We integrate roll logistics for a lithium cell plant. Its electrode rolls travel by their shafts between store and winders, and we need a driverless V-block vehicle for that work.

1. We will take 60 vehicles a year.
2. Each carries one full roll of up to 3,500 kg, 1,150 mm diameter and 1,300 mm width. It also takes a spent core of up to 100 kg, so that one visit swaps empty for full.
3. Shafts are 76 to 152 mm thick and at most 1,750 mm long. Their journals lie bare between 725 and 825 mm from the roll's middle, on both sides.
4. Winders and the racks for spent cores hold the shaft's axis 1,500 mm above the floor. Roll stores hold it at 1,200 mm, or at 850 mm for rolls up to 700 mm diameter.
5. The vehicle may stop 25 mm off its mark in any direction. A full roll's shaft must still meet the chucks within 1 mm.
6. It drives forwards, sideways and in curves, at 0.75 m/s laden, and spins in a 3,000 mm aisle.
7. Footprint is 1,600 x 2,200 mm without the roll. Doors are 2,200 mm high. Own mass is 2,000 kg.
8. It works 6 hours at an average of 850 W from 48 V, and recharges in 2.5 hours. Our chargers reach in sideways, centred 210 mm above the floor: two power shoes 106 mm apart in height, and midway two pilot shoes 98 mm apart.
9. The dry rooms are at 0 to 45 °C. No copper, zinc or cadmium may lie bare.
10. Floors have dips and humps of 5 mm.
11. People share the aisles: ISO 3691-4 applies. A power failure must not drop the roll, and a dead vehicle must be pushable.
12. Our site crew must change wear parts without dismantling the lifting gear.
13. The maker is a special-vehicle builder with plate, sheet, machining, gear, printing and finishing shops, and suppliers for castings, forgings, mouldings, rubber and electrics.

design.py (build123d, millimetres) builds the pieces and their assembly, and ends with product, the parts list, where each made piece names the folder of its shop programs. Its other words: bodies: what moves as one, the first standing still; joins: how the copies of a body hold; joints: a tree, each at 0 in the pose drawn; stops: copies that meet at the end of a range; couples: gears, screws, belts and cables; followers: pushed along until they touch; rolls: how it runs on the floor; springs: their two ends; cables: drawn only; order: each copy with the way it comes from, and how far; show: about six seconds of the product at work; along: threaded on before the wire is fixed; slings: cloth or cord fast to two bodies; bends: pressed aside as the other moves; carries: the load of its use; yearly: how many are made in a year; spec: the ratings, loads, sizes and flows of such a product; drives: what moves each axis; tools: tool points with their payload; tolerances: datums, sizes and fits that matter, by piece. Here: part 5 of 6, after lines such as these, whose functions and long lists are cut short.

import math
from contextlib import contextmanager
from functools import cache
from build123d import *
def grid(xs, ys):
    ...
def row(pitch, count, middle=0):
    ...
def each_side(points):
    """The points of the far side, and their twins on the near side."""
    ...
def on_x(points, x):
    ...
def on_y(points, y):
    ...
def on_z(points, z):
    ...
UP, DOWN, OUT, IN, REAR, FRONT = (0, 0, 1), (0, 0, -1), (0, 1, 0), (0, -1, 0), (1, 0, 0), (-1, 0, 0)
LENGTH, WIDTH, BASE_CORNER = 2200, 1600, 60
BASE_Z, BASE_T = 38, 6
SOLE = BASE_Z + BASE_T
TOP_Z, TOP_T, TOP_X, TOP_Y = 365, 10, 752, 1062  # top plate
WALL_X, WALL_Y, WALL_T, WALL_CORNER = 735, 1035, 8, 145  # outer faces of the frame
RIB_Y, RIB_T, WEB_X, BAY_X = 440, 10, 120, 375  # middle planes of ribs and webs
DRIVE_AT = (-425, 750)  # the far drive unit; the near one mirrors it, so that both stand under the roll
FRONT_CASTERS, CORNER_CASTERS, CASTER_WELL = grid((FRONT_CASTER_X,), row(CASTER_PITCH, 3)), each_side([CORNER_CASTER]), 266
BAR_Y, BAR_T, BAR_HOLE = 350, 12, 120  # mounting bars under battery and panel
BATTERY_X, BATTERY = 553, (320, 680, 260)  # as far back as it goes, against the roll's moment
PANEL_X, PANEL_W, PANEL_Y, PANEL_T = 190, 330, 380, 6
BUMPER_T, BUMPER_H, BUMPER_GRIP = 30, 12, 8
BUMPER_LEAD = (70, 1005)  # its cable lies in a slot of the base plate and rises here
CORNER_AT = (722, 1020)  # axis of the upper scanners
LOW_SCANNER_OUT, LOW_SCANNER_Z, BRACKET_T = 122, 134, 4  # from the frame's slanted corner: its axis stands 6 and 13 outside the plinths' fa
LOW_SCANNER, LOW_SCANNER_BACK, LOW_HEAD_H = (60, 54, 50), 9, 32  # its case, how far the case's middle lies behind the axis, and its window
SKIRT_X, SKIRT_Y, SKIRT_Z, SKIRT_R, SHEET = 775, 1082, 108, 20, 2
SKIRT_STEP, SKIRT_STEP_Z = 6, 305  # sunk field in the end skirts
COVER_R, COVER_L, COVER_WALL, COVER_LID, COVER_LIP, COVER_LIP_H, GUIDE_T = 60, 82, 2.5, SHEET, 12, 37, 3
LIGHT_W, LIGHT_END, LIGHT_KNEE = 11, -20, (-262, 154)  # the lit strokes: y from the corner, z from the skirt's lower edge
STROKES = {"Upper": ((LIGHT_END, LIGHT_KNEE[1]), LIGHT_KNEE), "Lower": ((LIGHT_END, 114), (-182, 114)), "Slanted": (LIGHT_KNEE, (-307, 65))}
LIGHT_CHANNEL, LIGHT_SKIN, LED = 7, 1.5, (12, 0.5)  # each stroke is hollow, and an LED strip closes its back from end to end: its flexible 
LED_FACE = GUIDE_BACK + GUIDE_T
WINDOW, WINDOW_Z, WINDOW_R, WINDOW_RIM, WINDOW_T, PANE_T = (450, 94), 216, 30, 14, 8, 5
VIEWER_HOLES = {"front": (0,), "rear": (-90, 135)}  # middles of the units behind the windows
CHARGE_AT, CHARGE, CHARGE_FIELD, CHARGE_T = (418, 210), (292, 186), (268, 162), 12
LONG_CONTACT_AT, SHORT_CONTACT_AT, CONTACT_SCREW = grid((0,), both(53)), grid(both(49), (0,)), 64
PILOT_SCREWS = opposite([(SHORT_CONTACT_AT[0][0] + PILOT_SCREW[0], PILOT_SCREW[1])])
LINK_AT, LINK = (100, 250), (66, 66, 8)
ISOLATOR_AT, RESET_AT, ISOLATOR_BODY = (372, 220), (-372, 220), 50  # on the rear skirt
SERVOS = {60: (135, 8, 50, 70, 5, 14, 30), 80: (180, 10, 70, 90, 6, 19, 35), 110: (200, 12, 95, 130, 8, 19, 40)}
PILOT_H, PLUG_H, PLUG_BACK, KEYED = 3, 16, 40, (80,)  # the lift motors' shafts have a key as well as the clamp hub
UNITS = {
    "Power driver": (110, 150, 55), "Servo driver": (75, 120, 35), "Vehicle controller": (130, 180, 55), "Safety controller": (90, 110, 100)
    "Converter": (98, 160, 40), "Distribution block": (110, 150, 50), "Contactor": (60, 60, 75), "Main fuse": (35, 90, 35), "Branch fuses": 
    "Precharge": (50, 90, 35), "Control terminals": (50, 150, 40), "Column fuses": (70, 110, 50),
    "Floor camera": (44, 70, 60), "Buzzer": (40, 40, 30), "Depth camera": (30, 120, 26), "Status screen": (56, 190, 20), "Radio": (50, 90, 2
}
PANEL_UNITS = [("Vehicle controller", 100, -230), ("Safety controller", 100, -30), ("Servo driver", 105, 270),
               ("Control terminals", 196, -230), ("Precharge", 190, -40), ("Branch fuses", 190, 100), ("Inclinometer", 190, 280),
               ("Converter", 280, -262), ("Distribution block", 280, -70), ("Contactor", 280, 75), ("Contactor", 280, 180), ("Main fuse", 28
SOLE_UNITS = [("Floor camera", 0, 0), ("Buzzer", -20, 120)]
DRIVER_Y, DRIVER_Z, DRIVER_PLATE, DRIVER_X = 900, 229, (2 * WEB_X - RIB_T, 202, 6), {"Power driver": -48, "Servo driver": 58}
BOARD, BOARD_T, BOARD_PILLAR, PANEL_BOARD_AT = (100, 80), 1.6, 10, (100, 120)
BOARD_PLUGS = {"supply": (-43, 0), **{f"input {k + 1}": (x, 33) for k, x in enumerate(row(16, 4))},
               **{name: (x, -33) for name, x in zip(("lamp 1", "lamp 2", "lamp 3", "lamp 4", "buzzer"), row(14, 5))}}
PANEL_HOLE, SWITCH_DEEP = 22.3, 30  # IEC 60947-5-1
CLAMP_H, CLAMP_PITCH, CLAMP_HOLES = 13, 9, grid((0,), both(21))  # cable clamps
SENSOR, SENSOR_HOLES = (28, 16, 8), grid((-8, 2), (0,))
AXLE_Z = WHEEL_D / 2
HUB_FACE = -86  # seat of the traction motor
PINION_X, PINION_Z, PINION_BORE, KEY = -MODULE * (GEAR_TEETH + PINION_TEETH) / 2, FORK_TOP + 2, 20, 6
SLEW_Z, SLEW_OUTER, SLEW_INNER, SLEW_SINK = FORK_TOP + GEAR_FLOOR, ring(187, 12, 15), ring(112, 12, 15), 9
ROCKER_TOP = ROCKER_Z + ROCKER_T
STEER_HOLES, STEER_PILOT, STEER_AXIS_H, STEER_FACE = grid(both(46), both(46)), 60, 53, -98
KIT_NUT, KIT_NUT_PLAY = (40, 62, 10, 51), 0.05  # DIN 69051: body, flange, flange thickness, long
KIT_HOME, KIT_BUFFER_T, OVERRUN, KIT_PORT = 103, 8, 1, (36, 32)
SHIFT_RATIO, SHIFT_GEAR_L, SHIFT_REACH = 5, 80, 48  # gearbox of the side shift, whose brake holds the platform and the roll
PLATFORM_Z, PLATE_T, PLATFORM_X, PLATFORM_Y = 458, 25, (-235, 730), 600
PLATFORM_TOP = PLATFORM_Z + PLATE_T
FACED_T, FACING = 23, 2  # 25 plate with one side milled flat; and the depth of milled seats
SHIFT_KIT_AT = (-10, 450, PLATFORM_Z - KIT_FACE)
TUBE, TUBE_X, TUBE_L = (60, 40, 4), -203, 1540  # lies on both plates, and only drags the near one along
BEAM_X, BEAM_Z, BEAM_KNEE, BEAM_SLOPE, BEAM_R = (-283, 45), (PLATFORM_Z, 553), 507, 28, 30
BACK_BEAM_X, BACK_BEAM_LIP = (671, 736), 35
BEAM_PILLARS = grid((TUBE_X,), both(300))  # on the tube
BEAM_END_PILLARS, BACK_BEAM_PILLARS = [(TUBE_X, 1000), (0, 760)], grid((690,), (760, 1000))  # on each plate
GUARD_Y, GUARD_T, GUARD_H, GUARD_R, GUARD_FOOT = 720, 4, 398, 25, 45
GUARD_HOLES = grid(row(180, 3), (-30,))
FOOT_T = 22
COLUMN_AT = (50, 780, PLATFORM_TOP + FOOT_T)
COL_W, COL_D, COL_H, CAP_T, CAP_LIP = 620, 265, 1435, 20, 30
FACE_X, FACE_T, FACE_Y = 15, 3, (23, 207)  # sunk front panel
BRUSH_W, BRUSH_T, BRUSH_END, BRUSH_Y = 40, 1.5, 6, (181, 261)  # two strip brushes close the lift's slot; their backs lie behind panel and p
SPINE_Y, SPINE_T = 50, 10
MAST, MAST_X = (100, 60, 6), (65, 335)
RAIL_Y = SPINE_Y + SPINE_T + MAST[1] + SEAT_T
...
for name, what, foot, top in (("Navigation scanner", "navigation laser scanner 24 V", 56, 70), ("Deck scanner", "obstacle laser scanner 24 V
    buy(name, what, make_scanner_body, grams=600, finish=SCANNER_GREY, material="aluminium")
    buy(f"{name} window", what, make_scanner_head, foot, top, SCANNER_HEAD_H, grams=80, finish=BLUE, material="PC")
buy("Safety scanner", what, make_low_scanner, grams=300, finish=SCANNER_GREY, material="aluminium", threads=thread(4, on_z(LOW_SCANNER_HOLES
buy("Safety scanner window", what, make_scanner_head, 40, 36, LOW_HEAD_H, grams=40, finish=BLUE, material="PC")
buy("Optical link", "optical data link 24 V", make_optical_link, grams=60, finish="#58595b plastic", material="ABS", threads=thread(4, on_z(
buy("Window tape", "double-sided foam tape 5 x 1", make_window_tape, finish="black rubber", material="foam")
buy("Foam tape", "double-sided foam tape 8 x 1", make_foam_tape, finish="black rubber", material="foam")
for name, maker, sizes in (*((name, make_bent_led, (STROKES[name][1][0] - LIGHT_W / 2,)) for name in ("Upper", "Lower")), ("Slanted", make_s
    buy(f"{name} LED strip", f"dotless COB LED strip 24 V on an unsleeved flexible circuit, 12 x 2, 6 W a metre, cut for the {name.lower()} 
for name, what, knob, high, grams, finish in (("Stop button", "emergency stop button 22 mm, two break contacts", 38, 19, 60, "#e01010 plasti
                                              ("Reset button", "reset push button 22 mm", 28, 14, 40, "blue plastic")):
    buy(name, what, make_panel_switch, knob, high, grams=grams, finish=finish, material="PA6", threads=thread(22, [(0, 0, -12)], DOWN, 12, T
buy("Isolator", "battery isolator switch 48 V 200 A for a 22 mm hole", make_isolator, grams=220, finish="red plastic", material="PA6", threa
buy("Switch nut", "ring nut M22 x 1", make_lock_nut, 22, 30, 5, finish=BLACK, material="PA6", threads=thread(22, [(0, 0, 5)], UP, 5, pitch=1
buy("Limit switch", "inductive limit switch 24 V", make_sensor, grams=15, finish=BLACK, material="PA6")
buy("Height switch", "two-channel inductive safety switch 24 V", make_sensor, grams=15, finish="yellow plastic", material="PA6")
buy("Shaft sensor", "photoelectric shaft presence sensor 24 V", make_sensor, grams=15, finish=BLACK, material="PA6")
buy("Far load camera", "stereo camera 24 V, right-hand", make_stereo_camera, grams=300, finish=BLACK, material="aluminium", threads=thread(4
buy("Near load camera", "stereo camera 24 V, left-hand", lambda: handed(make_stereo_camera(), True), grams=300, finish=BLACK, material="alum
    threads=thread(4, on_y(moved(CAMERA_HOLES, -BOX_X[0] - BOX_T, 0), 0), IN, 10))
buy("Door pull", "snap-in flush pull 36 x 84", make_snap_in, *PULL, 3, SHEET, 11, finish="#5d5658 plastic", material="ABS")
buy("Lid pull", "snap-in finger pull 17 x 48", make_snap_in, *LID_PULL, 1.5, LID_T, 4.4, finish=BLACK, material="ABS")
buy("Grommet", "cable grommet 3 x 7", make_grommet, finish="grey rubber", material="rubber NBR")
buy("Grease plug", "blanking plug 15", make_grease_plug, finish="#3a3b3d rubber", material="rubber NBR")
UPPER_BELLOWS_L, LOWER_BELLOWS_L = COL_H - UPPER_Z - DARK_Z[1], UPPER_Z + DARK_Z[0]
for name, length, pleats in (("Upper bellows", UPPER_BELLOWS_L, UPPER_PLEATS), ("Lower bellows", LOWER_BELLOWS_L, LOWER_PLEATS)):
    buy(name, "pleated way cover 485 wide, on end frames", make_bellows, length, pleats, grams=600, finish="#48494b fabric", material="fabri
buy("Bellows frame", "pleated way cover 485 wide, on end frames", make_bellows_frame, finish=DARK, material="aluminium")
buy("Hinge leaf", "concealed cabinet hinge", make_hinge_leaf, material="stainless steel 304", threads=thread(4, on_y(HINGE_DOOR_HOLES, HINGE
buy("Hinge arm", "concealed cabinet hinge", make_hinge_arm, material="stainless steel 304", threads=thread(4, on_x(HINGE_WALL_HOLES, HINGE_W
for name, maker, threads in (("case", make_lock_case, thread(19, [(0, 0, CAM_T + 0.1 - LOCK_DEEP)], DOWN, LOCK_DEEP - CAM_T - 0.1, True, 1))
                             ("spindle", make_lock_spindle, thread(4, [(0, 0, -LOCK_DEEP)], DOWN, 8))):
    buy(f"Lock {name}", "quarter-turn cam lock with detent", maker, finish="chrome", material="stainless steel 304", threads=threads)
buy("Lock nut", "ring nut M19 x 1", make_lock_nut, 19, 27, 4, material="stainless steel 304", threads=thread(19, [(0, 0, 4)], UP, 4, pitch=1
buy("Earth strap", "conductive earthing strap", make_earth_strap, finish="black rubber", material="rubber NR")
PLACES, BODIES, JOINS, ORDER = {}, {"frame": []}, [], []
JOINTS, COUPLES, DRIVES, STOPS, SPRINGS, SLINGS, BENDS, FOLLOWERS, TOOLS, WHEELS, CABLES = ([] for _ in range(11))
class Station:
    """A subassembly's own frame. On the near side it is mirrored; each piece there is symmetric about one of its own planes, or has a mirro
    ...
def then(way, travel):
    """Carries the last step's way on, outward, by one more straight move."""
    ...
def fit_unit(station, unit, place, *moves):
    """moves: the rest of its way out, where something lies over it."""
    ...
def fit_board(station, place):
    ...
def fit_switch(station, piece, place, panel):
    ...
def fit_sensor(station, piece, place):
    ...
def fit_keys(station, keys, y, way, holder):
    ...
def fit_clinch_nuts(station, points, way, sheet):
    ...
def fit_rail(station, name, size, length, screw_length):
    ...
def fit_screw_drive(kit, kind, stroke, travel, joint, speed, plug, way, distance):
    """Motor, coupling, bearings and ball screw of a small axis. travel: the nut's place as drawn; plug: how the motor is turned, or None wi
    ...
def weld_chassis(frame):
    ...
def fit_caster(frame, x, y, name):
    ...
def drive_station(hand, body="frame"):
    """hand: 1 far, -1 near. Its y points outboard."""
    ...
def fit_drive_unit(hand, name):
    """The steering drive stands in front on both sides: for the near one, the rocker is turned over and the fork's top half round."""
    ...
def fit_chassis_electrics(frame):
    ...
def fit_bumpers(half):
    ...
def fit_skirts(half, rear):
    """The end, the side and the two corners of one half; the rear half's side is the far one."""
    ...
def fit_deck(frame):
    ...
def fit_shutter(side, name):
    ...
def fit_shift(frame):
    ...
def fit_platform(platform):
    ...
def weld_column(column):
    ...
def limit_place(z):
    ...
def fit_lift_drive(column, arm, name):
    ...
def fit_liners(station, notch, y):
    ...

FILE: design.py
def fit_lower_arm(column, name):
    for x in MAST_X:
        fit_rail(column.sub(at((x, RAIL_Y, LIFT_RAIL_Z), UP, OUT)), "Lift", 45, LIFT_RAIL_L, 40)
    arm = column.sub(Pos(0, 0, ARM_Z)).joint(f"{name} long lift", "slide", (SCREW_AT[0], CARRIAGE_Y, LIFT_BLOCK_Z[1] / 2), UP, range=[0, LIFT])
    for z in LIFT_BLOCK_Z:
        arm.fit_each("Lift rail block", [at((x, RAIL_Y, z), UP, OUT) for x in MAST_X], UP, COL_H)
    fit_lift_drive(column, arm, name)
    for z in LIMIT_Z:
        fit_sensor(column, "Limit switch", limit_place(z))
    fit_sensor(column, "Height switch", limit_place(HEIGHT_Z))
    # The chain's bend rolls up with the arm, half as far; its links are drawn only as they hang
    column.step([column.set("Energy chain", Pos(0, CHAIN_Y, 0)), column.set("Chain end", at((CHAIN_X[1], CHAIN_Y, CHAIN_FIXED_Z), FRONT))], OUT, 20)
    then(FRONT, 60)
    then(column.way(OUT), 80)
    column.screws("Button", 4, 12, on_x(moved(CHAIN_HOLES, CHAIN_Y, CHAIN_FIXED_Z), COL_W), REAR)
    column.nuts(4, on_x(moved(CHAIN_HOLES, CHAIN_Y, CHAIN_FIXED_Z), CHAIN_X[1] - CHAIN_WALL), FRONT)
    back = CARRIAGE_Y + FACED_T
    with arm.bench("arm plate", OUT, 100):
        plate = arm.fit("Far arm plate", Pos(0, CARRIAGE_Y + FACED_T / 2, 0), OUT, 10)
        fit_keys(arm, ARM_KEYS, CARRIAGE_Y, IN, plate)
        arm.fit("Chain end", Pos(CHAIN_X[0], CHAIN_Y, CHAIN_Z), REAR, 30)
        arm.screws("Button", 4, 10, on_x(moved(CHAIN_HOLES, CHAIN_Y, CHAIN_Z), CHAIN_X[0] + CHAIN_WALL), REAR, travel=40)
    arm.screws("Cap", 10, 35, on_y(LIFT_BLOCK_HOLES, back), OUT)
    arm.screws("Cap", 16, 45, on_y(LIFT_NUT_BOLTS, back), OUT)
    moving, fixed = arm.sub(at((ARM_CLAMP_AT[0], back, ARM_CLAMP_AT[1]), REAR, OUT)), column.sub(at((COL_W - REAR_T, *WALL_CLAMP_AT), UP, FRONT))
    for clamp in (moving, fixed):
        clamp.fit("Cable clamp", Location(), UP, 20)
    moving.screws("Button", 4, 20, on_z(CLAMP_HOLES, CLAMP_H), UP)
    fixed.screws("Button", 4, 20, on_z(CLAMP_HOLES, -REAR_T), DOWN)
    fixed.nuts(4, on_z(CLAMP_HOLES, CLAMP_H), UP)
    for z in CRADLE_RAIL_Z:
        fit_rail(arm.sub(at((CRADLE_RAIL_X, CARRIAGE_Y, z), REAR, IN)), "Cradle", 35, CRADLE_RAIL_L, 40)

    carrier = arm.joint(f"{name} cradle shift", "slide", (sum(CRADLE_BLOCK_X) / 2, CARRIAGE_Y - 30, sum(CRADLE_RAIL_Z) / 2), REAR, range=list(CRADLE_RANGE))
    with carrier.bench("cradle slide", FRONT, 480):
        with carrier.bench("cradle", IN, 10):
            root = carrier.fit("Far cradle root", Pos(0, SLIDE_Y, 0), IN, 10)
            strut = carrier.fit("Cradle strut", Pos(STRUT_AT[0], (PLATE_T + SLIDE_Y - FACED_T) / 2, STRUT_AT[1]), IN, 30, [root])
            cradle_plate = carrier.fit("Far cradle", Pos(0, PLATE_T / 2, 0), IN, 30, [strut])
        with carrier.bench("slide", OUT, 30):
            slide_plate = carrier.fit("Far slide", Pos(0, SLIDE_Y, 0), IN, 10)
            fit_keys(carrier, SLIDE_KEYS, SLIDE_Y + SLIDE_T, OUT, slide_plate)
            carrier.fit_each("Cradle rail block", [at((x, CARRIAGE_Y, z), REAR, IN) for x, z in grid(CRADLE_BLOCK_X, CRADLE_RAIL_Z)], OUT, 30)
            carrier.screws("Cap", 8, 16, on_y(CRADLE_BLOCK_HOLES, SLIDE_Y + 9), IN)
        for x, z in ROOT_DOWELS:
            carrier.fit("Dowel", facing((x, SLIDE_Y - FACED_T, z), OUT), OUT, 50, press=root)
        carrier.screws("Cap", 16, 35, on_y(ROOT_BOLTS, SLIDE_Y + SLIDE_T), OUT)
        carrier.screws("Cap", 12, 20, on_y(ROOT_SCREWS, SLIDE_Y - FACED_T + ROOT_SINK), IN)
        fit_liners(carrier, CRADLE_NOTCH, PLATE_T / 2)
        fit_sensor(carrier, "Shaft sensor", at((CRADLE_SENSOR_AT[0], PLATE_T, CRADLE_SENSOR_AT[1]), FRONT, OUT))
    fit_screw_drive(arm.sub(at(CRADLE_KIT_AT, IN, REAR)), "Cradle", CRADLE_RANGE[1] - CRADLE_RANGE[0], -CRADLE_RANGE[0], carrier.body, 20, 180, DOWN, 420)
    carrier.screws("Cap", 6, 20, on_y(CRADLE_NUT_HOLES, SLIDE_Y + 7), IN, travel=300)
    TOOLS.append({"on": cradle_plate, "at": carrier.point((CRADLE_NOTCH[0], PLATE_T / 2, CRADLE_NOTCH[1])), "payload_kg": 1750})

    nose = arm.sub(at(NOSE_MIDDLE, OUT, NOSE_WAY))
    with arm.bench("arm shell", OUT, 130):
        shell = arm.fit("Far arm shell", Location(), OUT, 10)
        nose.fit("Stop cup", Location(), UP, 30, [shell])
        fit_switch(nose, "Stop button", Pos(0, 0, -STOP_CUP[2]), STOP_CUP[3])
    arm.fit("Far arm wall", Location(), IN, 240)
    for z, way in ((ARM_H, UP), (0, DOWN)):
        arm.screws("Button", 5, 10, on_z(grid(SHELL_HOLES, (CARRIAGE_Y + FACED_T / 2,)), z), way)
        arm.screws("Button", 4, 6, on_z(grid(WALL_HOLES, (WALL_HOLE_Y,)), z), way)
    lid = arm.fit("Arm lid", Pos(0, ARM_Y[0] + LID_T / 2, 0), IN, 20)
    arm.screws("Button", 4, 6, on_y(LID_HOLES, ARM_Y[0]), IN)
    for x, z in LID_PULLS:
        arm.fit("Lid pull", at((x, ARM_Y[0], z), REAR, IN), IN, 20, snap=lid)
    return plate


def fit_upper_arm(column, name):
    level = column.sub(Pos(0, 0, UPPER_Z))
    seat = SPINE_Y - UPPER_SEAT[1]
    for x in UPPER_RAIL_X:
        fit_rail(level.sub(at((x, seat, UPPER_RAIL_Z), UP, IN)), "Upper", 25, UPPER_RAIL_L, 25)
    arm = level.joint(f"{name} short lift", "slide", (DARK_MIDDLE, UPPER_BACK, sum(UPPER_BLOCK_Z) / 2), UP, range=[0, UPPER_LIFT])
    for z in UPPER_BLOCK_Z:
        arm.fit_each("Upper rail block", [at((x, seat, z), UP, IN) for x in UPPER_RAIL_X], UP, 860)
    fit_screw_drive(level.sub(at(UPPER_KIT_AT, IN)), "Upper", UPPER_LIFT, 0, arm.body, 30, 90, REAR, 300)
    return arm


def fit_bellows_frame(station, z, way, screw_length):
    frame = station.fit("Bellows frame", at((DARK_MIDDLE, UPPER_Y - SHEET, z), REAR if way == UP else FRONT, way), way, 60, plane="X")
    then(station.way(IN), 300)
    station.screws("Countersunk", 4, screw_length, on_z(BELLOWS_SCREWS, z + way[2] * BELLOWS_FRAME), way, travel=60)
    then(station.way(IN), 300)
    return frame


def finish_upper_arm(column, arm):
    arm.fit("Nut shim", at((UPPER_KIT_AT[0], UPPER_Y + FACED_T + SHIM_T, UPPER_KIT_AT[2] + KIT_HOME + KIT_NUT[2]), REAR, IN), IN, 30, plane="X")
    with arm.bench("upper arm", IN, 300):
        plate = arm.fit("Far upper arm", Pos(0, UPPER_Y, 0), IN, 10)
        fit_liners(arm, UPPER_NOTCH, UPPER_Y + PLATE_T / 2)
        fit_sensor(arm, "Shaft sensor", Pos(UPPER_SENSOR_AT[0], UPPER_Y + PLATE_T / 2, UPPER_SENSOR_AT[1] - SENSOR[2] / 2))
        arm.screws("Button", 3, 6, on_y(UPPER_FACE_SCREWS, UPPER_Y), IN)
        box = arm.fit("Far camera box", Location(), OUT, 30)
        arm.screws("Button", 4, 10, on_y(CAMERA_HOLES, UPPER_BACK + BOX_T), OUT, travel=30)
        then(REAR, 70)
        arm.fit("Grommet", facing((BOX_X[0], BOX_CABLE_Y, UPPER_SENSOR_AT[1]), FRONT), FRONT, 10, press=box)
        arm.fit("Far load camera", Pos(BOX_X[0] + BOX_T, BOX_Y - BOX_T, 0), REAR, 70)
        arm.screws("Button", 4, 10, on_y(CAMERA_HOLES, BOX_Y), OUT)
    arm.screws("Cap", 6, 20, on_y(UPPER_BLOCK_HOLES, UPPER_Y + 10), IN, travel=200)
    arm.screws("Cap", 6, 25, on_y(UPPER_NUT_HOLES, UPPER_Y + 12), IN, travel=200)
    TOOLS.append({"on": plate, "at": arm.point((UPPER_NOTCH[0], UPPER_Y + PLATE_T / 2, UPPER_NOTCH[1])), "payload_kg": 50})
    face = UPPER_Y - SHEET
    fixed = [fit_bellows_frame(column, z, way, 16) for z, way in ((0, UP), (COL_H, DOWN))]
    with arm.bench("dark panel", IN, 200):
        panel = arm.fit("Far dark panel", Pos(0, face, 0), IN, 10)
        arm.fit("Grease plug", facing((GREASE_PORT[0], face, GREASE_PORT[1]), IN), IN, 10, press=panel)
        for z, way in ((DARK_Z[0] + SHEET, UP), (DARK_Z[1] - SHEET, DOWN)):
            fit_clinch_nuts(arm, on_z(BELLOWS_SCREWS, z), way, panel)
        moving = [fit_bellows_frame(arm, z, way, 10) for z, way in zip(DARK_Z, (DOWN, UP))]
    arm.screws("Button", 5, 10, on_y(DARK_HOLES, face), IN)
    for piece, z, *frames in zip(("Lower bellows", "Upper bellows"), (0, COL_H - UPPER_BELLOWS_L), fixed, moving):
        bellows = column.fit(piece, Pos(DARK_MIDDLE, face, z), IN, 90, plane="X")
        then(UP, 100)
        JOINS.extend([bellows, frame, "glue"] for frame in frames)
        SLINGS.append([bellows, column.body, arm.body])


def fit_door(column, name):
    middle = column.sub(Pos(0, 0, COL_H / 2))
    turn = UP if column.near else DOWN
    door = middle.joint(f"{name} door", "hinge", (*HINGE_AT, 0), turn, range=[0, 90], after={f"{name} {lock} lock": 90 for lock in ("lower", "upper")}, holds_by="hand")
    with middle.bench("door", OUT, 80, path=[column.way((-32, 0, 0)), column.way((0, 120, 0))]):
        sheet = door.fit("Door", Pos(0, COL_D, 0), OUT, 10, plane="Z")
        door.fit("Door rib", Pos(DOOR_RIB_X, COL_D - SHEET, 0), IN, 20, [sheet], plane="Z")
        door.fit("Door pull", at((PULL_X, COL_D, 0), REAR, OUT), OUT, 20, snap=sheet)
        for z in HINGE_Z:
            door.step([door.set("Hinge leaf", Pos(*HINGE_AT, z), plane="Z"), middle.set("Hinge arm", Pos(*HINGE_AT, z), plane="Z")], IN, 40)
            door.screws("Button", 4, 8, on_y(moved(HINGE_DOOR_HOLES, HINGE_AT[0], z), COL_D), OUT)
        for lock, z in zip(("lower", "upper"), LOCK_Z):
            case = door.sub(at((LOCK_X, COL_D, z), REAR, OUT))
            cam = case.joint(f"{name} {lock} lock", "hinge", (0, 0, 0), UP, range=[0, 90])
            parts = case.set("Lock case"), cam.set("Lock spindle")
            JOINTS[-1]["holds_by"] = list(parts)
            door.step(parts, OUT, 30)
            case.fit("Lock nut", at((0, 0, -SHEET), REAR, DOWN), DOWN, 20)
            cam.fit("Lock cam", Location(), DOWN, 20)
            cam.screws("Button", 4, 6, [(0, 0, -LOCK_DEEP)], DOWN)
    middle.screws("Button", 4, 10, on_x([p for z in HINGE_Z for p in moved(HINGE_WALL_HOLES, HINGE_AT[1], z)], COL_W), REAR)


def fit_column(side, name):
    column = side.sub(Pos(*COLUMN_AT))
    with column.bench("column frame", UP, 60):
        panel = weld_column(column)
    brushes = [column.fit("Slot brush", Pos(FACE_X + BRUSH_T / 2, BRUSH_Y[0], 0), OUT, 90, plane="X", glue=panel)]
    fit_switch(column, "Stop button", facing((COL_W, *REAR_STOP_AT), REAR), REAR_T)
    column.screws("Cap", 20, 45, on_z(FOOT_BOLTS, 0), UP)
    for unit, x, z in COLUMN_UNITS:
        fit_unit(column, unit, at((x, SPINE_Y + SPINE_T, z), FRONT, OUT))
    fit_board(column, at((COLUMN_BOARD_AT[0], SPINE_Y + SPINE_T, COLUMN_BOARD_AT[1]), FRONT, OUT))
    carriage = fit_lower_arm(column, name)
    upper = fit_upper_arm(column, name)
    fit_door(column, name)
    inner, outer = on_z(CAP_POST_SCREWS, COL_H - SHEET)
    with column.bench("outer post", UP, 50):
        post = column.fit("Corner post", Pos(0, COL_D, COL_H / 2), OUT, 10, plane="Z")
        column.fit_each("Door keeper", [Pos(0, COL_D - SHEET, COL_H / 2 + z) for z in LOCK_Z], IN, 20, [post], plane="Z")
        fit_clinch_nuts(column, [outer], DOWN, post)
        brushes.append(column.fit("Slot brush", at((SHEET + BRUSH_T / 2, BRUSH_Y[1], 0), FRONT), IN, 30, plane="X", glue=post))
    then(FRONT, 70)
    then(column.way(OUT), 50)
    BENDS.extend([brush, carriage] for brush in brushes)
    with column.bench("inner post", IN, 200):
        fit_clinch_nuts(column, [inner], DOWN, column.fit("Corner post", at((0, 0, COL_H / 2), REAR, DOWN), IN, 10, plane="Z"))
    column.screws("Cap", 4, 12, on_z(POST_SCREWS, SHEET), UP)
    column.fit("Column cap", Pos(0, 0, COL_H + CAP_T / 2), UP, 30, plane="Z")
    column.screws("Button", 8, 30, on_z(CAP_HOLES, COL_H + CAP_T), UP)
    column.screws("Button", 4, 25, on_z(CAP_POST_SCREWS, COL_H + CAP_T), UP)
    finish_upper_arm(column, upper)
    side.fit("Bellows guard", at((*GUARD_AT, PLATFORM_TOP), REAR), UP, 100, plane="X")
    side.screws("Cap", 5, 16, on_z(moved(GUARD_HOLES, *GUARD_AT), PLATFORM_TOP + GUARD_T), UP)


def fit_beam_covers(platform):
    ends = each_side([*BEAM_END_PILLARS, *BACK_BEAM_PILLARS])
    platform.fit_each("Beam pillar", [Pos(x, y, PLATFORM_TOP + TUBE[1]) for x, y in BEAM_PILLARS], UP, 50)
    platform.fit_each("Beam end pillar", [Pos(x, y, PLATFORM_TOP) for x, y in ends], UP, 90)
    for piece, x, caps in (("Back beam cover", BACK_BEAM_X[0], ("Back beam end",) * 2), ("Beam cover", 0, ("Near beam end", "Far beam end"))):
        with platform.bench("beam cover", UP, 150):
            cover = platform.fit(piece, Pos(x, 0, BEAM_Z[0]), UP, 10)
            for cap, side in zip(caps, (-1, 1)):
                platform.fit(cap, Pos(x, side * (BEAM_Y + SHEET / 2), BEAM_Z[0]), (0, side, 0), 20, [cover])
    platform.fit("Grease plug", Pos(*SHIFT_GREASE, BEAM_Z[1]), UP, 10, press=cover)
    platform.screws("Button", 5, 10, on_z([*BEAM_PILLARS, *ends], BEAM_Z[1]), UP)


def lay_out():
    frame = Station()
    halves = weld_chassis(frame)
    for half in halves:
        fit_bumpers(half)
    for (x, y), name in zip([*FRONT_CASTERS, *CORNER_CASTERS], ("front near", "front middle", "front far", "rear far", "rear near")):
        fit_caster(frame, x, y, f"{name} caster")
    for hand, name in ((1, "far"), (-1, "near")):
        fit_drive_unit(hand, name)
    fit_chassis_electrics(frame)
    for half, rear in zip(halves, (True, False)):
        fit_skirts(half, rear)
    platform = fit_shift(frame)
    fit_deck(frame)
    for side, name in ((frame, "far"), (Station(near=True), "near")):
        fit_shutter(side, name)
    sides = fit_platform(platform)
    fit_beam_covers(platform)
    for side, name in zip(sides, ("far", "near")):
        fit_column(side, name)

@cache
def shape(piece):
    return MAKERS[piece]()


def copies(piece):
    return [place * shape(piece) for place in PLACES[piece]]


lay_out()


# ---------------------------------------------------------------- cables

POWER, MOTOR, SIGNAL, SAFETY = "red rubber", "orange rubber", "black rubber", "yellow rubber"
PANEL_TOP, LANE_Y, GAP_X, GAP_Y = SOLE + BAR_T + PANEL_T, 390, 745, 1056  # lanes: beside the battery, and between frame and skirts
FRAME = Station()


def cable(d, finish, *legs):
    """A leg is a station and the corners of a run that is tied to its body; between two legs the cable hangs free."""
    through = []
    for station, *corners in legs:
        points = [Vector(*station.point(p)) for p in corners]
        ways = [(b - a).normalized() for a, b in zip(points, points[1:])]
        halves = [0, *(math.tan(math.radians(u.get_angle(v)) / 2) for u, v in zip(ways, ways[1:])), 0]
        room = [((b - a).length - 1) / max(h + k, 0.01) for a, b, h, k in zip(points, points[1:], halves, halves[1:])]
        marks = [(points[0], ways[0])]
        for k in range(1, len(ways)):
            back = halves[k] * min(5 * d, room[k - 1], room[k])
            marks += [(points[k] - ways[k - 1] * back, ways[k - 1]), (points[k] + ways[k] * back, ways[k])]
        marks.append((points[-1], ways[-1]))
        through += [[station.body, [round(v, 1) for v in point], [round(v, 3) for v in way]] for point, way in marks]
    CABLES.append({"d": d, "finish": finish, "through": through})


def socket(unit, k, side=0, copy=0):
    """Floor of one of a chassis unit's three sockets (k = -1, 0, 1)."""
    x, y, z = [(x, y, z) for units, z in ((PANEL_UNITS, PANEL_TOP), (SOLE_UNITS, SOLE)) for name, x, y in units if name == unit][copy]
    _, long, high = UNITS[unit]
    return (x + side, y + k * long / 3, z + high - 4 * (high > 30))


def board_plug(name):
    x, y = BOARD_PLUGS[name]
    return (PANEL_BOARD_AT[0] + x, PANEL_BOARD_AT[1] + y, PANEL_TOP + BOARD_PILLAR + BOARD_T)


def down_to(end, z):
    return (end[0], end[1], z), end


def hop(d, finish, start, end, z):
    cable(d, finish, (FRAME, *down_to(start, z)[::-1], *down_to(end, z)))


def from_end(x, y, z, end):
    """From the gap behind an end skirt, through end wall and bay web, to the panel. x and y: the signs of the corner."""
    return (x * GAP_X, y * LANE_Y, z), (BAY_X - 45 if x > 0 else -20, y * LANE_Y, z), *down_to(end, z)


def wire_supply():
    minus, data, plus = ((BATTERY_X - 130, y, SOLE + BAR_T + BATTERY[2] + 16) for y in (-280, 0, 280))
    main, charge = (lambda k, side=0, copy=copy: socket("Contactor", k, side, copy) for copy in (1, 0))
    block_at, terminal = (lambda k, side=0, unit=unit: socket(unit, k, side) for unit in ("Distribution block", "Control terminals"))
    isolator = lambda up: (SKIRT_X - SKIRT_STEP - SHEET - ISOLATOR_BODY, ISOLATOR_AT[0], ISOLATOR_AT[1] + up)
    hop(12, POWER, plus, socket("Main fuse", -1), 385)
    hop(12, SIGNAL, minus, block_at(-1, 8), 385)
    for up, end in ((-10, socket("Main fuse", 1)), (10, main(1, 7))):
        cable(12, POWER, (FRAME, isolator(up), (BAY_X - 30, *isolator(up)[1:]), *down_to(end, isolator(up)[2])))
    hop(12, POWER, main(-1), block_at(1, 8), 270)
    hop(12, POWER, main(1, -8), socket("Branch fuses", 1), 180)  # ahead of the main contactor, so that the 24 V side can start and close it
    hop(11, POWER, socket("Branch fuses", 0), charge(1), 175)
    hop(6, POWER, socket("Branch fuses", -1, 6), socket("Converter", 1, -8), 160)
    hop(4, POWER, socket("Branch fuses", -1, -6), socket("Precharge", 1), 130)  # bridges the open main contactor
    hop(4, POWER, socket("Precharge", -1), block_at(1, 1), 140)
    hop(5, SIGNAL, data, socket("Vehicle controller", 1, 12), 375)
    hop(6, SIGNAL, block_at(-1, -8), socket("Converter", 1, 8), 170)
    hop(8, SIGNAL, socket("Converter", 0), terminal(-1, 8), 150)
    for end, side, z in ((socket("Vehicle controller", 0), -10, 160), (socket("Safety controller", 0, 12), -4, 200), (board_plug("supply"), 2, 215), (socket("Servo driver", 0, 8), 8, 225)):
        hop(6, SIGNAL, terminal(0, side), end, z)
    hop(5, SIGNAL, socket("Vehicle controller", 1, -12), socket("Safety controller", -1, -12), 190)
    for coil, side in ((main(0), 12), (charge(0), 7), (socket("Precharge", 0), 2)):
        hop(4, SIGNAL, socket("Safety controller", 1, side), coil, 185)
    hop(9, POWER, block_at(1, -10), socket("Servo driver", -1), 240)
    hop(7, SAFETY, socket("Safety controller", 1, -4), socket("Servo driver", 0, -8), 200)
    hop(6, SIGNAL, terminal(1), socket("Inclinometer", 0), 150)
    hop(4, SIGNAL, socket("Buzzer", 0), board_plug("buzzer"), 125)
    hop(5, SIGNAL, socket("Floor camera", 0), socket("Vehicle controller", 1), 250)

    x, z = CHARGE_AT
    nut_y = 8 - SKIRT_Y
    for side, finish, end in ((1, POWER, charge(-1)), (-1, SIGNAL, block_at(-1))):
        start, level, lane = x - CONTACT_SCREW, z + side * 12, 240 + 10 * side
        cable(11, finish, (FRAME, (start, nut_y + 2, z + side * LONG_CONTACT_AT[1][1]), (start, nut_y + 2, level), (lane, nut_y + 2, level), (lane, -LANE_Y, level), *down_to(end, level)))
    for (along, up), y, plug in zip(PILOT_SCREWS, (8, 16), ("input 1", "input 2")):
        cable(3, SIGNAL, (FRAME, *((a, b, z + up) for a, b in ((x + along, nut_y), (x + along, y - GAP_Y), (195 + y, y - GAP_Y), (195 + y, -LANE_Y))), *down_to(board_plug(plug), z + up)))
    x, z = LINK_AT
    cable(4, SIGNAL, (FRAME, (x, -SKIRT_Y, z), (x, -GAP_Y, z), (185, -GAP_Y, 205), (185, -LANE_Y, 205), *down_to(socket("Vehicle controller", -1, 12), 205)))


def wire_drive_unit(hand, name):
    side = Station(near=hand < 0)

    def driver(unit, k, across=0):
        """From in front of a driver to the floor of one of its sockets."""
        _, long, high = UNITS[unit]
        return [side.point((DRIVER_X[unit] + across, DRIVER_Y + high + out, DRIVER_Z + k * long / 3)) for out in (52 + 10 * k, -4)]

    def under(z, front, floor):
        """Through the rib at z, and under the driver plate."""
        x, y, _ = front
        return (x, hand * LANE_Y, z), (x, hand * 500, z), (x, hand * 720, 90), (x, y, 90), front, floor

    power, servo = (lambda k, across=0, unit=unit: driver(unit, k, across) for unit in DRIVER_X)
    for d, finish, start, z, end in ((8, POWER, socket("Distribution block", hand, -2), 305, power(0, -10)), (8, SIGNAL, socket("Distribution block", -1, 4 * hand), 305, power(0, 10)),
                                     (9, POWER, socket("Distribution block", 0, 9 * hand), 292, servo(0, 10)), (6, SIGNAL, socket("Control terminals", 1, 4 * hand), 270, power(1, -4)),
                                     (7, SAFETY, socket("Safety controller", hand, -11), 285, power(1, -11))):
        cable(d, finish, (FRAME, *down_to(start, z)[::-1], *under(z, *end)))
    cable(6, SIGNAL, (FRAME, *power(1, 4)[::-1], *servo(1, 6)))
    cable(7, SAFETY, (FRAME, *power(1, 11)[::-1], *servo(1, -6)))

    rocker, fork = (drive_station(hand, f"{name} {body}") for body in ("suspension", "steering"))
    over = TOP_Z + 8
    plug = (0, HUB_FACE - SERVOS[110][0] + PLUG_BACK + 10, AXLE_Z + 55 + PLUG_H / 2)
    # The traction cable is free for 580 mm above the steering axis, and so twists by 165 degrees a metre at most.
    cable(13, MOTOR, (fork, plug, (0, -153, plug[2]), (0, 0, SLEW_Z + 15), (0, 0, ROCKER_TOP)),
          (FRAME, *map(side.point, ((DRIVE_AT[0], 190, over), (DRIVE_AT[0], 120, over), (-250, 120, over), (-250, 120, 255))), *under(255, *power(-1))))
    plug = (hand * (PINION_X - 30 - PLUG_H / 2), STEER_FACE - SERVOS[60][0] + PLUG_BACK - 10, ROCKER_TOP + STEER_AXIS_H)
    cable(9, MOTOR, (rocker, plug, (plug[0], plug[1] - 25, plug[2])),
          (FRAME, *map(side.point, ((-660, 410, over), (-660, 350, over), (-230, 350, over), (-230, 350, 275))), *under(275, *servo(-1, -6))))


def wire_half(half, sign):
    """Scanners, lamps, bumper and window units of one half; sign: +1 for the half with the rear end and the far side."""
    far = int(sign > 0)
    safety = lambda k, side: socket("Safety controller", k, sign * side)
    low = half.sub(low_scanner_place())
    cable(5, SAFETY, (FRAME, low.point((LOW_SCANNER_OUT - LOW_SCANNER_BACK - LOW_SCANNER[0] / 2, 0, -18)), low.point((35, 0, -18)), half.point((GAP_X + 3, 905, LOW_SCANNER_Z - 18)), half.point((GAP_X, 780, 185)),
                      *from_end(sign, sign, 185, safety(0, 3))))
    cable(5, SIGNAL, (FRAME, *(half.point(p) for p in ((CORNER_AT[0], -CORNER_AT[1], TOP_Z + COVER_LID), (CORNER_AT[0], -CORNER_AT[1], 296), (GAP_X, -900, 296))),
                      *from_end(sign, -sign, 296, socket("Vehicle controller", -1, -6 - 5 * sign))))
    for side in (1, -1):
        def led(y, z, *clear):
            """A solder pad on a strip's back, and the places that far behind it."""
            return [half.point((SKIRT_X - LED_FACE - LED[1] - back, side * (SKIRT_Y + y), SKIRT_Z + z)) for back in (0, *clear)]

        (y, z), (low_y, low_z) = LIGHT_KNEE, STROKES["Lower"][1]
        cable(4, SIGNAL, (FRAME, *led(y, z, SKIRT_X - LED_FACE - LED[1] - GAP_X), *from_end(sign, sign * side, SKIRT_Z + z, board_plug(f"lamp {2 * far + (side > 0) + 1}"))))
        for start, end in (((y + 8, z), (y - 10, z - 20)), ((low_y, z), (low_y, low_z))):  # on to the slanted and the lower strip
            cable(2.5, SIGNAL, (FRAME, *led(*start, 9), *led(*end, 9)[::-1]))
    (x, y), z = BUMPER_LEAD, BASE_Z + BASE_T / 2
    cable(4, SAFETY, (FRAME, *(half.point(p) for p in ((x, LENGTH / 2 - BUMPER_T + BUMPER_GRIP, z), (x, y, z), (x, y, 72), (x, 700, 72), (x, 500, 240), (x, LANE_Y, 240))), *down_to(safety(-1, 6), 240)))
    for k, y in enumerate(VIEWER_HOLES["rear" if far else "front"]):
        side, z, x = (1 if y > 0 else -1), 245 + 8 * k, WALL_X - WALL_T - 7
        cable(4, SIGNAL, (FRAME, *(half.point(p) for p in ((WALL_X, y, WINDOW_Z), (x, y, WINDOW_Z), (x, side * LANE_Y, z))),
                          *from_end(sign, sign * side, z, socket("Vehicle controller", 0, sign * (6 + 6 * k)))[1:]))


def wire_column(near):
    name, sign = ("near", -1) if near else ("far", 1)
    deck, column = Station(near=near), Station(Pos(*COLUMN_AT), "side shift", near)
    arm, cradle_slide = (column.sub(Pos(0, 0, ARM_Z), f"{name} {body}") for body in ("long lift", "cradle shift"))
    upper = column.sub(Pos(0, 0, UPPER_Z), f"{name} short lift")
    face, (x, y) = SPINE_Y + SPINE_T, FOOT_CABLE

    def unit_at(which, k, y, side=0):
        unit, x, z = COLUMN_UNITS[which]
        _, long, high = UNITS[unit]
        return (x + side, y, z + k * long / 3), (x + side, face + high - 4, z + k * long / 3)

    def link(d, finish, y, start, end):
        cable(d, finish, (column, *unit_at(*start[:2], y, start[2])[::-1], *unit_at(*end[:2], y, end[2])))

    def board(plug, y):
        x, z = BOARD_PLUGS[plug]
        return [(COLUMN_BOARD_AT[0] - x, depth, COLUMN_BOARD_AT[1] + sign * z) for depth in (y, face + BOARD_PILLAR + BOARD_T)]

    def trunk(start, k, *more):
        """From the panel between the rail webs to the fixed clamp; free to the moving clamp; then up through the column's foot. k: its place in the clamps."""
        lane, level, (x0, y0), (_, y1) = row(TRUNK_PITCH, len(TRUNK))[k], 195 + k * TRUNK_PITCH, TRUNK_FIXED, in_column([TRUNK_MOVING])[0]
        rise, fixed, moving = y0 + 80 - lane, TOP_Z + CLAMP_H / 2, PLATFORM_Z - TRUNK_PILLAR - CLAMP_H / 2 - COLUMN_AT[2]
        foot = (x + 0.55 * lane, y - 1 - 10 * (k % 2))
        return ((FRAME, *down_to(start, level)[::-1], *map(deck.point, ((15, LANE_Y, level), (15, rise, level), (15, rise, fixed), (x0 - lane, rise, fixed), (x0 - lane, y0 - 10, fixed)))),
                (column, (x + lane, y1 - 10, moving), (x + lane, foot[1], moving), (*foot, -FOOT_T - PLATE_T), (*foot, 300), *more))

    lift, cradle_driver, upper_driver, fuses = range(4)
    for place, (finish, start, k, side) in enumerate(((POWER, socket("Distribution block", sign, -11), -1, -9), (SIGNAL, socket("Distribution block", -1, 11 * sign), -1, 9),
                                                      (SAFETY, socket("Safety controller", sign, -6), 0, -11), (SIGNAL, socket("Control terminals", 1, 11 * sign), 0, 11))):
        cable(TRUNK[place], finish, *trunk(start, place, *unit_at(fuses, k, 150 + 10 * k, side)))
    for finish, side in ((POWER, -11), (SIGNAL, -4)):
        link(7, finish, 150, (fuses, 1, side), (lift, -1, side))
    for driver, side in ((cradle_driver, 3), (upper_driver, 11)):
        link(9, POWER, 165, (fuses, 1, side), (driver, -1, 0))
    for d, finish, side in ((6, SIGNAL, 4), (7, SAFETY, -4)):
        for start, end in (((fuses, 0, side), (lift, 1, side)), ((lift, 1, 3 * side), (cradle_driver, 1, side)), ((cradle_driver, 1, 3 * side), (upper_driver, 1, side))):
            link(d, finish, 140, start, end)
    cable(6, SIGNAL, (column, *unit_at(upper_driver, 1, 125, 12)[::-1], *board("supply", 125)))

    plug = (SCREW_AT[0] + 40 + PLUG_H, SCREW_AT[1], LOWER_Z - GEARBOX_L - SERVOS[80][0] + PLUG_BACK + 4)
    cable(11, MOTOR, (column, plug, (x - 6, y + 15, plug[2]), (x - 6, y + 15, 300), (470, 175, 600), *unit_at(lift, 0, 175, -6)))
    plug = (SCREW_AT[0] + HOUSING_W / 2 + 10, SCREW_AT[1], BRAKE_Z + 30)
    cable(4, SIGNAL, (column, plug, (278, *plug[1:]), (278, plug[1], 14), (278, 184, 14), (415, 184, 14), (415, 184, 660), *unit_at(lift, 0, 150, 8)))
    plug = (UPPER_KIT_AT[0] + 30 + PLUG_H, UPPER_KIT_AT[1], UPPER_Z + UPPER_KIT_AT[2] - SERVOS[60][0] + PLUG_BACK)
    cable(9, MOTOR, (column, plug, (560, *plug[1:]), (575, 175, 400), (575, 175, 520), *unit_at(upper_driver, 0, 175)))
    side = MAST_X[1] + MAST[0] / 2 + SWITCH_BRACKET_T + SENSOR[2] / 2
    for k, z in enumerate(LIMIT_Z):
        cable(4, SIGNAL, (column, (side, LIMIT_Y - SENSOR[0] / 2, z), (side, 135, z), (406, 135, z + 40 - 80 * k), (406, 135, 1080 + 160 * k), *board(f"input {k + 1}", 135)))
    cable(4, SAFETY, (column, (side, LIMIT_Y - SENSOR[0] / 2, HEIGHT_Z), (side, 145, HEIGHT_Z), (430, 145, HEIGHT_Z + 60), *unit_at(fuses, 0, 145, -7)))
    button = (COL_W - SWITCH_DEEP, *REAR_STOP_AT)
    cable(5, SAFETY, (column, button, (555, *button[1:]), *unit_at(fuses, 0, button[1])))

    def loop(k):
        """Through the arm plate and along its back to a clamp; then through the energy chain to a clamp on the rear wall. k: -1, 0, 1."""
        z, behind, lane = ARM_CLAMP_AT[1] + k * CLAMP_PITCH, CARRIAGE_Y + FACED_T + CLAMP_H / 2, CHAIN_Y + k * CLAMP_PITCH
        down, up, held = CHAIN_X[0] + CHAIN[0] / 2, CHAIN_X[1] - CHAIN[0] / 2, CHAIN_X[1] - CLAMP_H / 2
        low = ARM_Z + CHAIN_Z - CHAIN_SAG - (up - down) / 2
        return (((-62, 201, z), (62, behind, z), (down + 28, behind, z), (down, lane, CHAIN_Z + CHAIN_TAB + 12), (down, lane, CHAIN_Z)),
                (column, ((down + up) / 2, lane, low), ((down + up) / 2 + 1, lane, low)), (column, (up, lane, low + (up - down) / 2), (up, lane, CHAIN_FIXED_Z + CHAIN_TAB), (held, lane, WALL_CLAMP_AT[1] - 15), (held, lane, WALL_CLAMP_AT[1] + 60)))

    plug = (CRADLE_KIT_AT[0] - SERVOS[60][0] + PLUG_BACK + 10, CRADLE_KIT_AT[1] + 30 + PLUG_H / 2, CRADLE_KIT_AT[2])
    along, bend, clamp = loop(0)
    cable(9, MOTOR, (arm, plug, (-585, *plug[1:]), (-548, plug[1], 186), (-518, plug[1], 186), (-470, 201, 177), *along), bend, (*clamp, (560, 190, 900), *unit_at(cradle_driver, 0, 150)))
    along, bend, clamp = loop(1)
    button = Vector(*NOSE_MIDDLE) - Vector(*NOSE_WAY) * (STOP_CUP[2] + SWITCH_DEEP - 5)
    cable(5, SAFETY, (arm, (button.X, button.Y + 10, button.Z), (button.X, 231, button.Z), (-590, 231, button.Z), (-560, 231, 190), (-525, 231, 190), (-475, 201, 186), *along),
          bend, (*clamp, (545, 185, clamp[-1][2]), *unit_at(fuses, 0, 185, 7)))
    along, bend, clamp = loop(-1)
    (x0, z0), (x1, z1), back = CRADLE_SENSOR_AT, SLIDE_CABLE, PLATE_T + SENSOR[2] / 2
    cable(5, SIGNAL, (cradle_slide, (x0 + SENSOR[0] / 2, back, z0), (-410, back, z0), (-380, back, z1), (x1, back, z1), (x1, 183, z1), (x1, 183, 104), (x1 - 40, 183, 104)),
          (arm, (x1 - 30, 201, 168), *along), bend, (*clamp, (603, 200, 1080), *board("input 3", 150)))

    def trailing(z, k):
        """Thin cable along the upper arm's back, behind the panel; then a loop to the spine."""
        return ((150, -2.5, z), (225, -2.5, z), (250 - 8 * k, 20, z), (250 - 8 * k, 20, z - 60)), (column, (340 + 8 * k, 25, UPPER_Z + 210), (340 + 8 * k, 25, 1300), (450 + 8 * k, 25, 1300), (450 + 8 * k, 110, 1300))

    along, clamp = trailing(148, 1)
    x0, z0 = UPPER_SENSOR_AT
    cable(3, SIGNAL, (upper, (x0 - 8, UPPER_Y + (PLATE_T + SENSOR[1]) / 2, z0), (x0 + 8, -2.5, z0), (-105, -2.5, z0), (-80, BOX_CABLE_Y, z0), (-43, BOX_CABLE_Y, z0), (-43, BOX_CABLE_Y, 148), (-26, BOX_CABLE_Y, 148), (-12, -2.5, 148), *along), (*clamp, *board("input 4", 110)))
    along, clamp = trailing(156, 0)
    down = trunk(socket("Vehicle controller", sign, -4), 4)
    cable(3, SIGNAL, (upper, (-30, BOX_Y - BOX_T - 62, 156), (-30, 20, 156), (-12, -2.5, 156), *along), (*clamp, (528, 120, 1260), (528, 120, 420), *down[1][:0:-1]), (FRAME, *down[0][:0:-1]))


def wire_all():
    wire_supply()
    for sign, name in ((1, "far"), (-1, "near")):
        wire_drive_unit(sign, name)
        wire_half(FRAME.sub(Rot(0, 0, 90 - 90 * sign)), sign)
        wire_column(sign < 0)
    reset = (SKIRT_X - SKIRT_STEP - SWITCH_DEEP, *RESET_AT)
    cable(4, SIGNAL, (FRAME, reset, (BAY_X - 30, *reset[1:]), *down_to(socket("Safety controller", -1), reset[2])))
    plug = (SHIFT_KIT_AT[0] - 30 - PLUG_H, SHIFT_KIT_AT[1] - SHIFT_GEAR_L - SERVOS[60][0] + PLUG_BACK, SHIFT_KIT_AT[2])
    cable(9, MOTOR, (FRAME, plug, (-100, *plug[1:]), (-100, plug[1], 300), *down_to(socket("Servo driver", 1), 300)))


wire_all()

if __name__ == "__main__":
    assembly = Compound(children=[
        *copies("Base plate"),  # Base plate
        *copies("Mount bar"),  # Mount bar
        *copies("Rib"),  # Rib
        *copies("Bay web"),  # Bay web
        *copies("Rail web"),  # Rail web
        *copies("Corner shelf"),  # Corner shelf
        *copies("Middle shelf"),  # Middle shelf
        *copies("Driver plate"),  # Driver plate
        *copies("End wall"),  # End wall
        *copies("Side wall"),  # Side wall
        *copies("End plinth"),  # End plinth
        *copies("Side plinth"),  # Side plinth
        *copies("Frame lug"),  # Frame lug

        *copies("Stop shelf"),  # Stop shelf
        *copies("Top plate"),  # Top plate
        *copies("Hoist block"),  # Hoist block
        *copies("Shift seat"),  # Shift seat
        *copies("Rear shift seat"),  # Rear shift seat
        *copies("Riser"),  # Riser
        *copies("Bumper"),  # Bumper
        *copies("Corner pad"),  # Corner pad
        *copies("Button screw M5x12, thread lock"),  # Button screw M5x12, thread lock
        *copies("Caster plate"),  # Caster plate
        *copies("Caster fork"),  # Caster fork
        *copies("Caster wheels"),  # Caster wheels
        *copies("Hex screw M12x25, thread lock"),  # Hex screw M12x25, thread lock
        *copies("Fork top"),  # Fork top
        *copies("Fork leg"),  # Fork leg
        *copies("Ring gear"),  # Ring gear
        *copies("Slewing outer ring"),  # Slewing outer ring
        *copies("Slewing inner ring"),  # Slewing inner ring
        *copies("Cap screw M8x40, thread lock"),  # Cap screw M8x40, thread lock
        *copies("Wheel gearbox"),  # Wheel gearbox
        *copies("Wheel gearbox input"),  # Wheel gearbox input
        *copies("Wheel carrier"),  # Wheel carrier
        *copies("Cap screw M10x35, thread lock"),  # Cap screw M10x35, thread lock
        *copies("Drive wheel"),  # Drive wheel
        *copies("Drive tyre"),  # Drive tyre
        *copies("Cap screw M10x25, thread lock"),  # Cap screw M10x25, thread lock
        *copies("Traction motor"),  # Traction motor
        *copies("Traction rotor"),  # Traction rotor
        *copies("Cap screw M8x25, thread lock"),  # Cap screw M8x25, thread lock
        *copies("Cap screw M5x12, thread lock"),  # Cap screw M5x12, thread lock
        *copies("Slew hub"),  # Slew hub
        *copies("Rocker"),  # Rocker
        *copies("Rocker lug"),  # Rocker lug
        *copies("Steering stop"),  # Steering stop
        *copies("Pivot bush"),  # Pivot bush
        *copies("Steering gearbox"),  # Steering gearbox
        *copies("Steering gearbox input"),  # Steering gearbox input
        *copies("Steering shaft"),  # Steering shaft
        *copies("Servo motor"),  # Servo motor
        *copies("Servo rotor"),  # Servo rotor
        *copies("Cap screw M5x16, thread lock"),  # Cap screw M5x16, thread lock
        *copies("Cap screw M4x12, thread lock"),  # Cap screw M4x12, thread lock
        *copies("Pinion"),  # Pinion
        *copies("Pinion washer"),  # Pinion washer
        *copies("Cap screw M6x16, thread lock"),  # Cap screw M6x16, thread lock
        *copies("Cap screw M6x25, thread lock"),  # Cap screw M6x25, thread lock
        *copies("Pivot pin"),  # Pivot pin
        *copies("Suspension spring"),  # Suspension spring
        *copies("Spring post"),  # Spring post
        *copies("Cap screw M12x40, thread lock"),  # Cap screw M12x40, thread lock
        *copies("Earth strap"),  # Earth strap
        *copies("Button screw M5x10, thread lock"),  # Button screw M5x10, thread lock
        *copies("Floor camera"),  # Floor camera
        *copies("Cap screw M4x8"),  # Cap screw M4x8
        *copies("Buzzer"),  # Buzzer
        *copies("Power driver"),  # Power driver
        *copies("Cap screw M4x8, thread lock"),  # Cap screw M4x8, thread lock
        *copies("Servo driver"),  # Servo driver
        *copies("Trunk clamp"),  # Trunk clamp
        *copies("Button screw M5x20, thread lock"),  # Button screw M5x20, thread lock
        *copies("Electrics panel"),  # Electrics panel
        *copies("Vehicle controller"),  # Vehicle controller
        *copies("Safety controller"),  # Safety controller
        *copies("Control terminals"),  # Control terminals
        *copies("Precharge"),  # Precharge
        *copies("Branch fuses"),  # Branch fuses
        *copies("Inclinometer"),  # Inclinometer
        *copies("Converter"),  # Converter
        *copies("Distribution block"),  # Distribution block
        *copies("Contactor"),  # Contactor
        *copies("Main fuse"),  # Main fuse
        *copies("Board pillar"),  # Board pillar
        *copies("IO board"),  # IO board
        *copies("Button screw M3x6, thread lock"),  # Button screw M3x6, thread lock
        *copies("Cap screw M8x16, thread lock"),  # Cap screw M8x16, thread lock
        *copies("Battery"),  # Battery
        *copies("Scanner bracket"),  # Scanner bracket
        *copies("Cap screw M6x12, thread lock"),  # Cap screw M6x12, thread lock
        *copies("Safety scanner"),  # Safety scanner
        *copies("Safety scanner window"),  # Safety scanner window
        *copies("Status screen"),  # Status screen
        *copies("Radio"),  # Radio
        *copies("Skirt pillar"),  # Skirt pillar
        *copies("Rear skirt"),  # Rear skirt
        *copies("Window frame"),  # Window frame
        *copies("Button screw M4x8, thread lock"),  # Button screw M4x8, thread lock
        *copies("Window tape"),  # Window tape
        *copies("Window pane"),  # Window pane
        *copies("Isolator"),  # Isolator
        *copies("Switch nut"),  # Switch nut
        *copies("Reset button"),  # Reset button
        *copies("Side skirt"),  # Side skirt
        *copies("Corner panel A"),  # Corner panel A
        *copies("Foam tape"),  # Foam tape
        *copies("Light guide A"),  # Light guide A
        *copies("Upper LED strip"),  # Upper LED strip
        *copies("Lower LED strip"),  # Lower LED strip
        *copies("Slanted LED strip"),  # Slanted LED strip
        *copies("Scanner corner"),  # Scanner corner
        *copies("Corner panel B"),  # Corner panel B
        *copies("Light guide B"),  # Light guide B
        *copies("Plain corner"),  # Plain corner
        *copies("Deck scanner"),  # Deck scanner
        *copies("Deck scanner window"),  # Deck scanner window
        *copies("Cap screw M5x45, thread lock"),  # Cap screw M5x45, thread lock
        *copies("Depth camera"),  # Depth camera
        *copies("Front skirt"),  # Front skirt
        *copies("Charging pillar"),  # Charging pillar
        *copies("Charging skirt"),  # Charging skirt
        *copies("Optical link"),  # Optical link
        *copies("Button screw M4x8"),  # Button screw M4x8
        *copies("Charging plate"),  # Charging plate
        *copies("Power contact"),  # Power contact
        *copies("Pilot contact"),  # Pilot contact
        *copies("Countersunk screw M5x20, thread lock"),  # Countersunk screw M5x20, thread lock
        *copies("Contact sleeve"),  # Contact sleeve
        *copies("Ring terminal"),  # Ring terminal
        *copies("Nut M5"),  # Nut M5
        *copies("Charging sleeve"),  # Charging sleeve
        *copies("Button screw M8x20, thread lock"),  # Button screw M8x20, thread lock
        *copies("Navigation scanner"),  # Navigation scanner
        *copies("Navigation scanner window"),  # Navigation scanner window
        *copies("Shift rail"),  # Shift rail
        *copies("Shift rail block"),  # Shift rail block
        *copies("Rear shift rail"),  # Rear shift rail
        *copies("Rear shift rail block"),  # Rear shift rail block
        *copies("Drive housing"),  # Drive housing
        *copies("Shift ball screw"),  # Shift ball screw
        *copies("Drive buffer"),  # Drive buffer
        *copies("Bearing cap"),  # Bearing cap
        *copies("Home buffer"),  # Home buffer
        *copies("Drive bearing outer ring"),  # Drive bearing outer ring
        *copies("Drive bearing inner ring"),  # Drive bearing inner ring
        *copies("Drive lock nut"),  # Drive lock nut
        *copies("Nut block"),  # Nut block
        *copies("Shift ball nut"),  # Shift ball nut
        *copies("Cap screw M6x20, thread lock"),  # Cap screw M6x20, thread lock
        *copies("End washer"),  # End washer
        *copies("Drive coupling"),  # Drive coupling
        *copies("Shift gearbox"),  # Shift gearbox
        *copies("Shift gearbox input"),  # Shift gearbox input
        *copies("Shift gearbox shaft"),  # Shift gearbox shaft
        *copies("Cap screw M5x20, thread lock"),  # Cap screw M5x20, thread lock
        *copies("Cap screw M6x50, thread lock"),  # Cap screw M6x50, thread lock
        *copies("Grease nipple"),  # Grease nipple
        *copies("Deck pillar"),  # Deck pillar
        *copies("Front deck"),  # Front deck
        *copies("Corner deck"),  # Corner deck
        *copies("Scanner roof"),  # Scanner roof
        *copies("Countersunk screw M4x12, thread lock"),  # Countersunk screw M4x12, thread lock
        *copies("Nut M4"),  # Nut M4
        *copies("Rear deck"),  # Rear deck
        *copies("Deck hatch"),  # Deck hatch
        *copies("Deck strip"),  # Deck strip
        *copies("Motor shutter"),  # Motor shutter
        *copies("Shutter sleeve"),  # Shutter sleeve
        *copies("Platform plate"),  # Platform plate
        *copies("Clamp pillar"),  # Clamp pillar
        *copies("Cap screw M10x40, thread lock"),  # Cap screw M10x40, thread lock
        *copies("Cap screw M6x35, thread lock"),  # Cap screw M6x35, thread lock
        *copies("Front tube"),  # Front tube
        *copies("Cap screw M12x25, thread lock"),  # Cap screw M12x25, thread lock
        *copies("Beam pillar"),  # Beam pillar
        *copies("Beam end pillar"),  # Beam end pillar
        *copies("Back beam cover"),  # Back beam cover
        *copies("Back beam end"),  # Back beam end
        *copies("Beam cover"),  # Beam cover
        *copies("Near beam end"),  # Near beam end
        *copies("Far beam end"),  # Far beam end
        *copies("Grease plug"),  # Grease plug
        *copies("Column foot"),  # Column foot
        *copies("Far spine"),  # Far spine
        *copies("Lower pad"),  # Lower pad
        *copies("Head pad"),  # Head pad
        *copies("Upper seat"),  # Upper seat
        *copies("Mast tube"),  # Mast tube
        *copies("Lift seat"),  # Lift seat
        *copies("Switch bracket"),  # Switch bracket
        *copies("Front panel"),  # Front panel
        *copies("Far rear wall"),  # Far rear wall
        *copies("Stop key"),  # Stop key
        *copies("Slot brush"),  # Slot brush
        *copies("Stop button"),  # Stop button
        *copies("Dowel"),  # Dowel
        *copies("Cap screw M20x45, thread lock"),  # Cap screw M20x45, thread lock
        *copies("Column fuses"),  # Column fuses
        *copies("Lift rail"),  # Lift rail
        *copies("Lift rail block"),  # Lift rail block
        *copies("Lift ball screw"),  # Lift ball screw
        *copies("Lift ball nut"),  # Lift ball nut
        *copies("Lift nut block"),  # Lift nut block
        *copies("Head housing"),  # Head housing
        *copies("Lift buffer"),  # Lift buffer
        *copies("Head bearing outer ring"),  # Head bearing outer ring
        *copies("Head bearing inner ring"),  # Head bearing inner ring
        *copies("Head cap"),  # Head cap
        *copies("Cap screw M8x20, thread lock"),  # Cap screw M8x20, thread lock
        *copies("Lift lock nut"),  # Lift lock nut
        *copies("Lower housing"),  # Lower housing
        *copies("Foot bearing outer ring"),  # Foot bearing outer ring
        *copies("Foot bearing inner ring"),  # Foot bearing inner ring
        *copies("Lift brake"),  # Lift brake
        *copies("Lift brake rotor"),  # Lift brake rotor
        *copies("Cap screw M8x60, thread lock"),  # Cap screw M8x60, thread lock
        *copies("Retaining ring"),  # Retaining ring
        *copies("Lift coupling"),  # Lift coupling
        *copies("Lift gearbox"),  # Lift gearbox
        *copies("Lift gearbox input"),  # Lift gearbox input
        *copies("Lift gearbox shaft"),  # Lift gearbox shaft
        *copies("Lift motor"),  # Lift motor
        *copies("Lift rotor"),  # Lift rotor
        *copies("Cap screw M12x50, thread lock"),  # Cap screw M12x50, thread lock
        *copies("Limit switch"),  # Limit switch
        *copies("Cap screw M3x12, thread lock"),  # Cap screw M3x12, thread lock
        *copies("Height switch"),  # Height switch
        *copies("Energy chain"),  # Energy chain
        *copies("Chain end"),  # Chain end
        *copies("Button screw M4x12, thread lock"),  # Button screw M4x12, thread lock
        *copies("Far arm plate"),  # Far arm plate
        *copies("Button screw M4x10, thread lock"),  # Button screw M4x10, thread lock
        *copies("Cap screw M16x45, thread lock"),  # Cap screw M16x45, thread lock
        *copies("Cable clamp"),  # Cable clamp
        *copies("Button screw M4x20, thread lock"),  # Button screw M4x20, thread lock
        *copies("Cradle rail"),  # Cradle rail
        *copies("Far cradle root"),  # Far cradle root
        *copies("Cradle strut"),  # Cradle strut
        *copies("Far cradle"),  # Far cradle
        *copies("Far slide"),  # Far slide
        *copies("Cradle rail block"),  # Cradle rail block
        *copies("Cap screw M16x35, thread lock"),  # Cap screw M16x35, thread lock
        *copies("Cap screw M12x20, thread lock"),  # Cap screw M12x20, thread lock
        *copies("Liner"),  # Liner
        *copies("Countersunk screw M5x16, thread lock"),  # Countersunk screw M5x16, thread lock
        *copies("Shaft sensor"),  # Shaft sensor
        *copies("Cradle ball screw"),  # Cradle ball screw
        *copies("Cradle ball nut"),  # Cradle ball nut
        *copies("Far arm shell"),  # Far arm shell
        *copies("Stop cup"),  # Stop cup
        *copies("Far arm wall"),  # Far arm wall
        *copies("Button screw M4x6, thread lock"),  # Button screw M4x6, thread lock
        *copies("Arm lid"),  # Arm lid
        *copies("Lid pull"),  # Lid pull
        *copies("Upper rail"),  # Upper rail
        *copies("Upper rail block"),  # Upper rail block
        *copies("Upper ball screw"),  # Upper ball screw
        *copies("Upper ball nut"),  # Upper ball nut
        *copies("Door"),  # Door
        *copies("Door rib"),  # Door rib
        *copies("Door pull"),  # Door pull
        *copies("Hinge leaf"),  # Hinge leaf
        *copies("Hinge arm"),  # Hinge arm
        *copies("Lock case"),  # Lock case
        *copies("Lock spindle"),  # Lock spindle
        *copies("Lock nut"),  # Lock nut
        *copies("Lock cam"),  # Lock cam
        *copies("Corner post"),  # Corner post
        *copies("Door keeper"),  # Door keeper
        *copies("Clinch nut"),  # Clinch nut
        *copies("Column cap"),  # Column cap
        *copies("Button screw M8x30, thread lock"),  # Button screw M8x30, thread lock
        *copies("Button screw M4x25, thread lock"),  # Button screw M4x25, thread lock
        *copies("Nut shim"),  # Nut shim
        *copies("Far upper arm"),  # Far upper arm
        *copies("Far camera box"),  # Far camera box
        *copies("Grommet"),  # Grommet
        *copies("Far load camera"),  # Far load camera
        *copies("Bellows frame"),  # Bellows frame
        *copies("Countersunk screw M4x16, thread lock"),  # Countersunk screw M4x16, thread lock
        *copies("Far dark panel"),  # Far dark panel
        *copies("Countersunk screw M4x10, thread lock"),  # Countersunk screw M4x10, thread lock
        *copies("Lower bellows"),  # Lower bellows
        *copies("Upper bellows"),  # Upper bellows
        *copies("Bellows guard"),  # Bellows guard
        *copies("Near spine"),  # Near spine
        *copies("Near rear wall"),  # Near rear wall
        *copies("Near arm plate"),  # Near arm plate
        *copies("Near cradle root"),  # Near cradle root
        *copies("Near cradle"),  # Near cradle
        *copies("Near slide"),  # Near slide
        *copies("Near arm shell"),  # Near arm shell
        *copies("Near arm wall"),  # Near arm wall
        *copies("Near upper arm"),  # Near upper arm
        *copies("Near camera box"),  # Near camera box
        *copies("Near load camera"),  # Near load camera
        *copies("Near dark panel"),  # Near dark panel
    ])

product = {
    "name": "V-block roll handling AGV, wheeled mobile robot",
    "yearly": 60,
    "pieces": PIECES,
    "bodies": BODIES,
    "joins": JOINS,
    "joints": JOINTS,
    "stops": STOPS,
    "couples": COUPLES,
    "followers": FOLLOWERS,
    "drives": DRIVES,
    "tools": TOOLS,
    "springs": SPRINGS,
    "slings": SLINGS,
    "bends": BENDS,
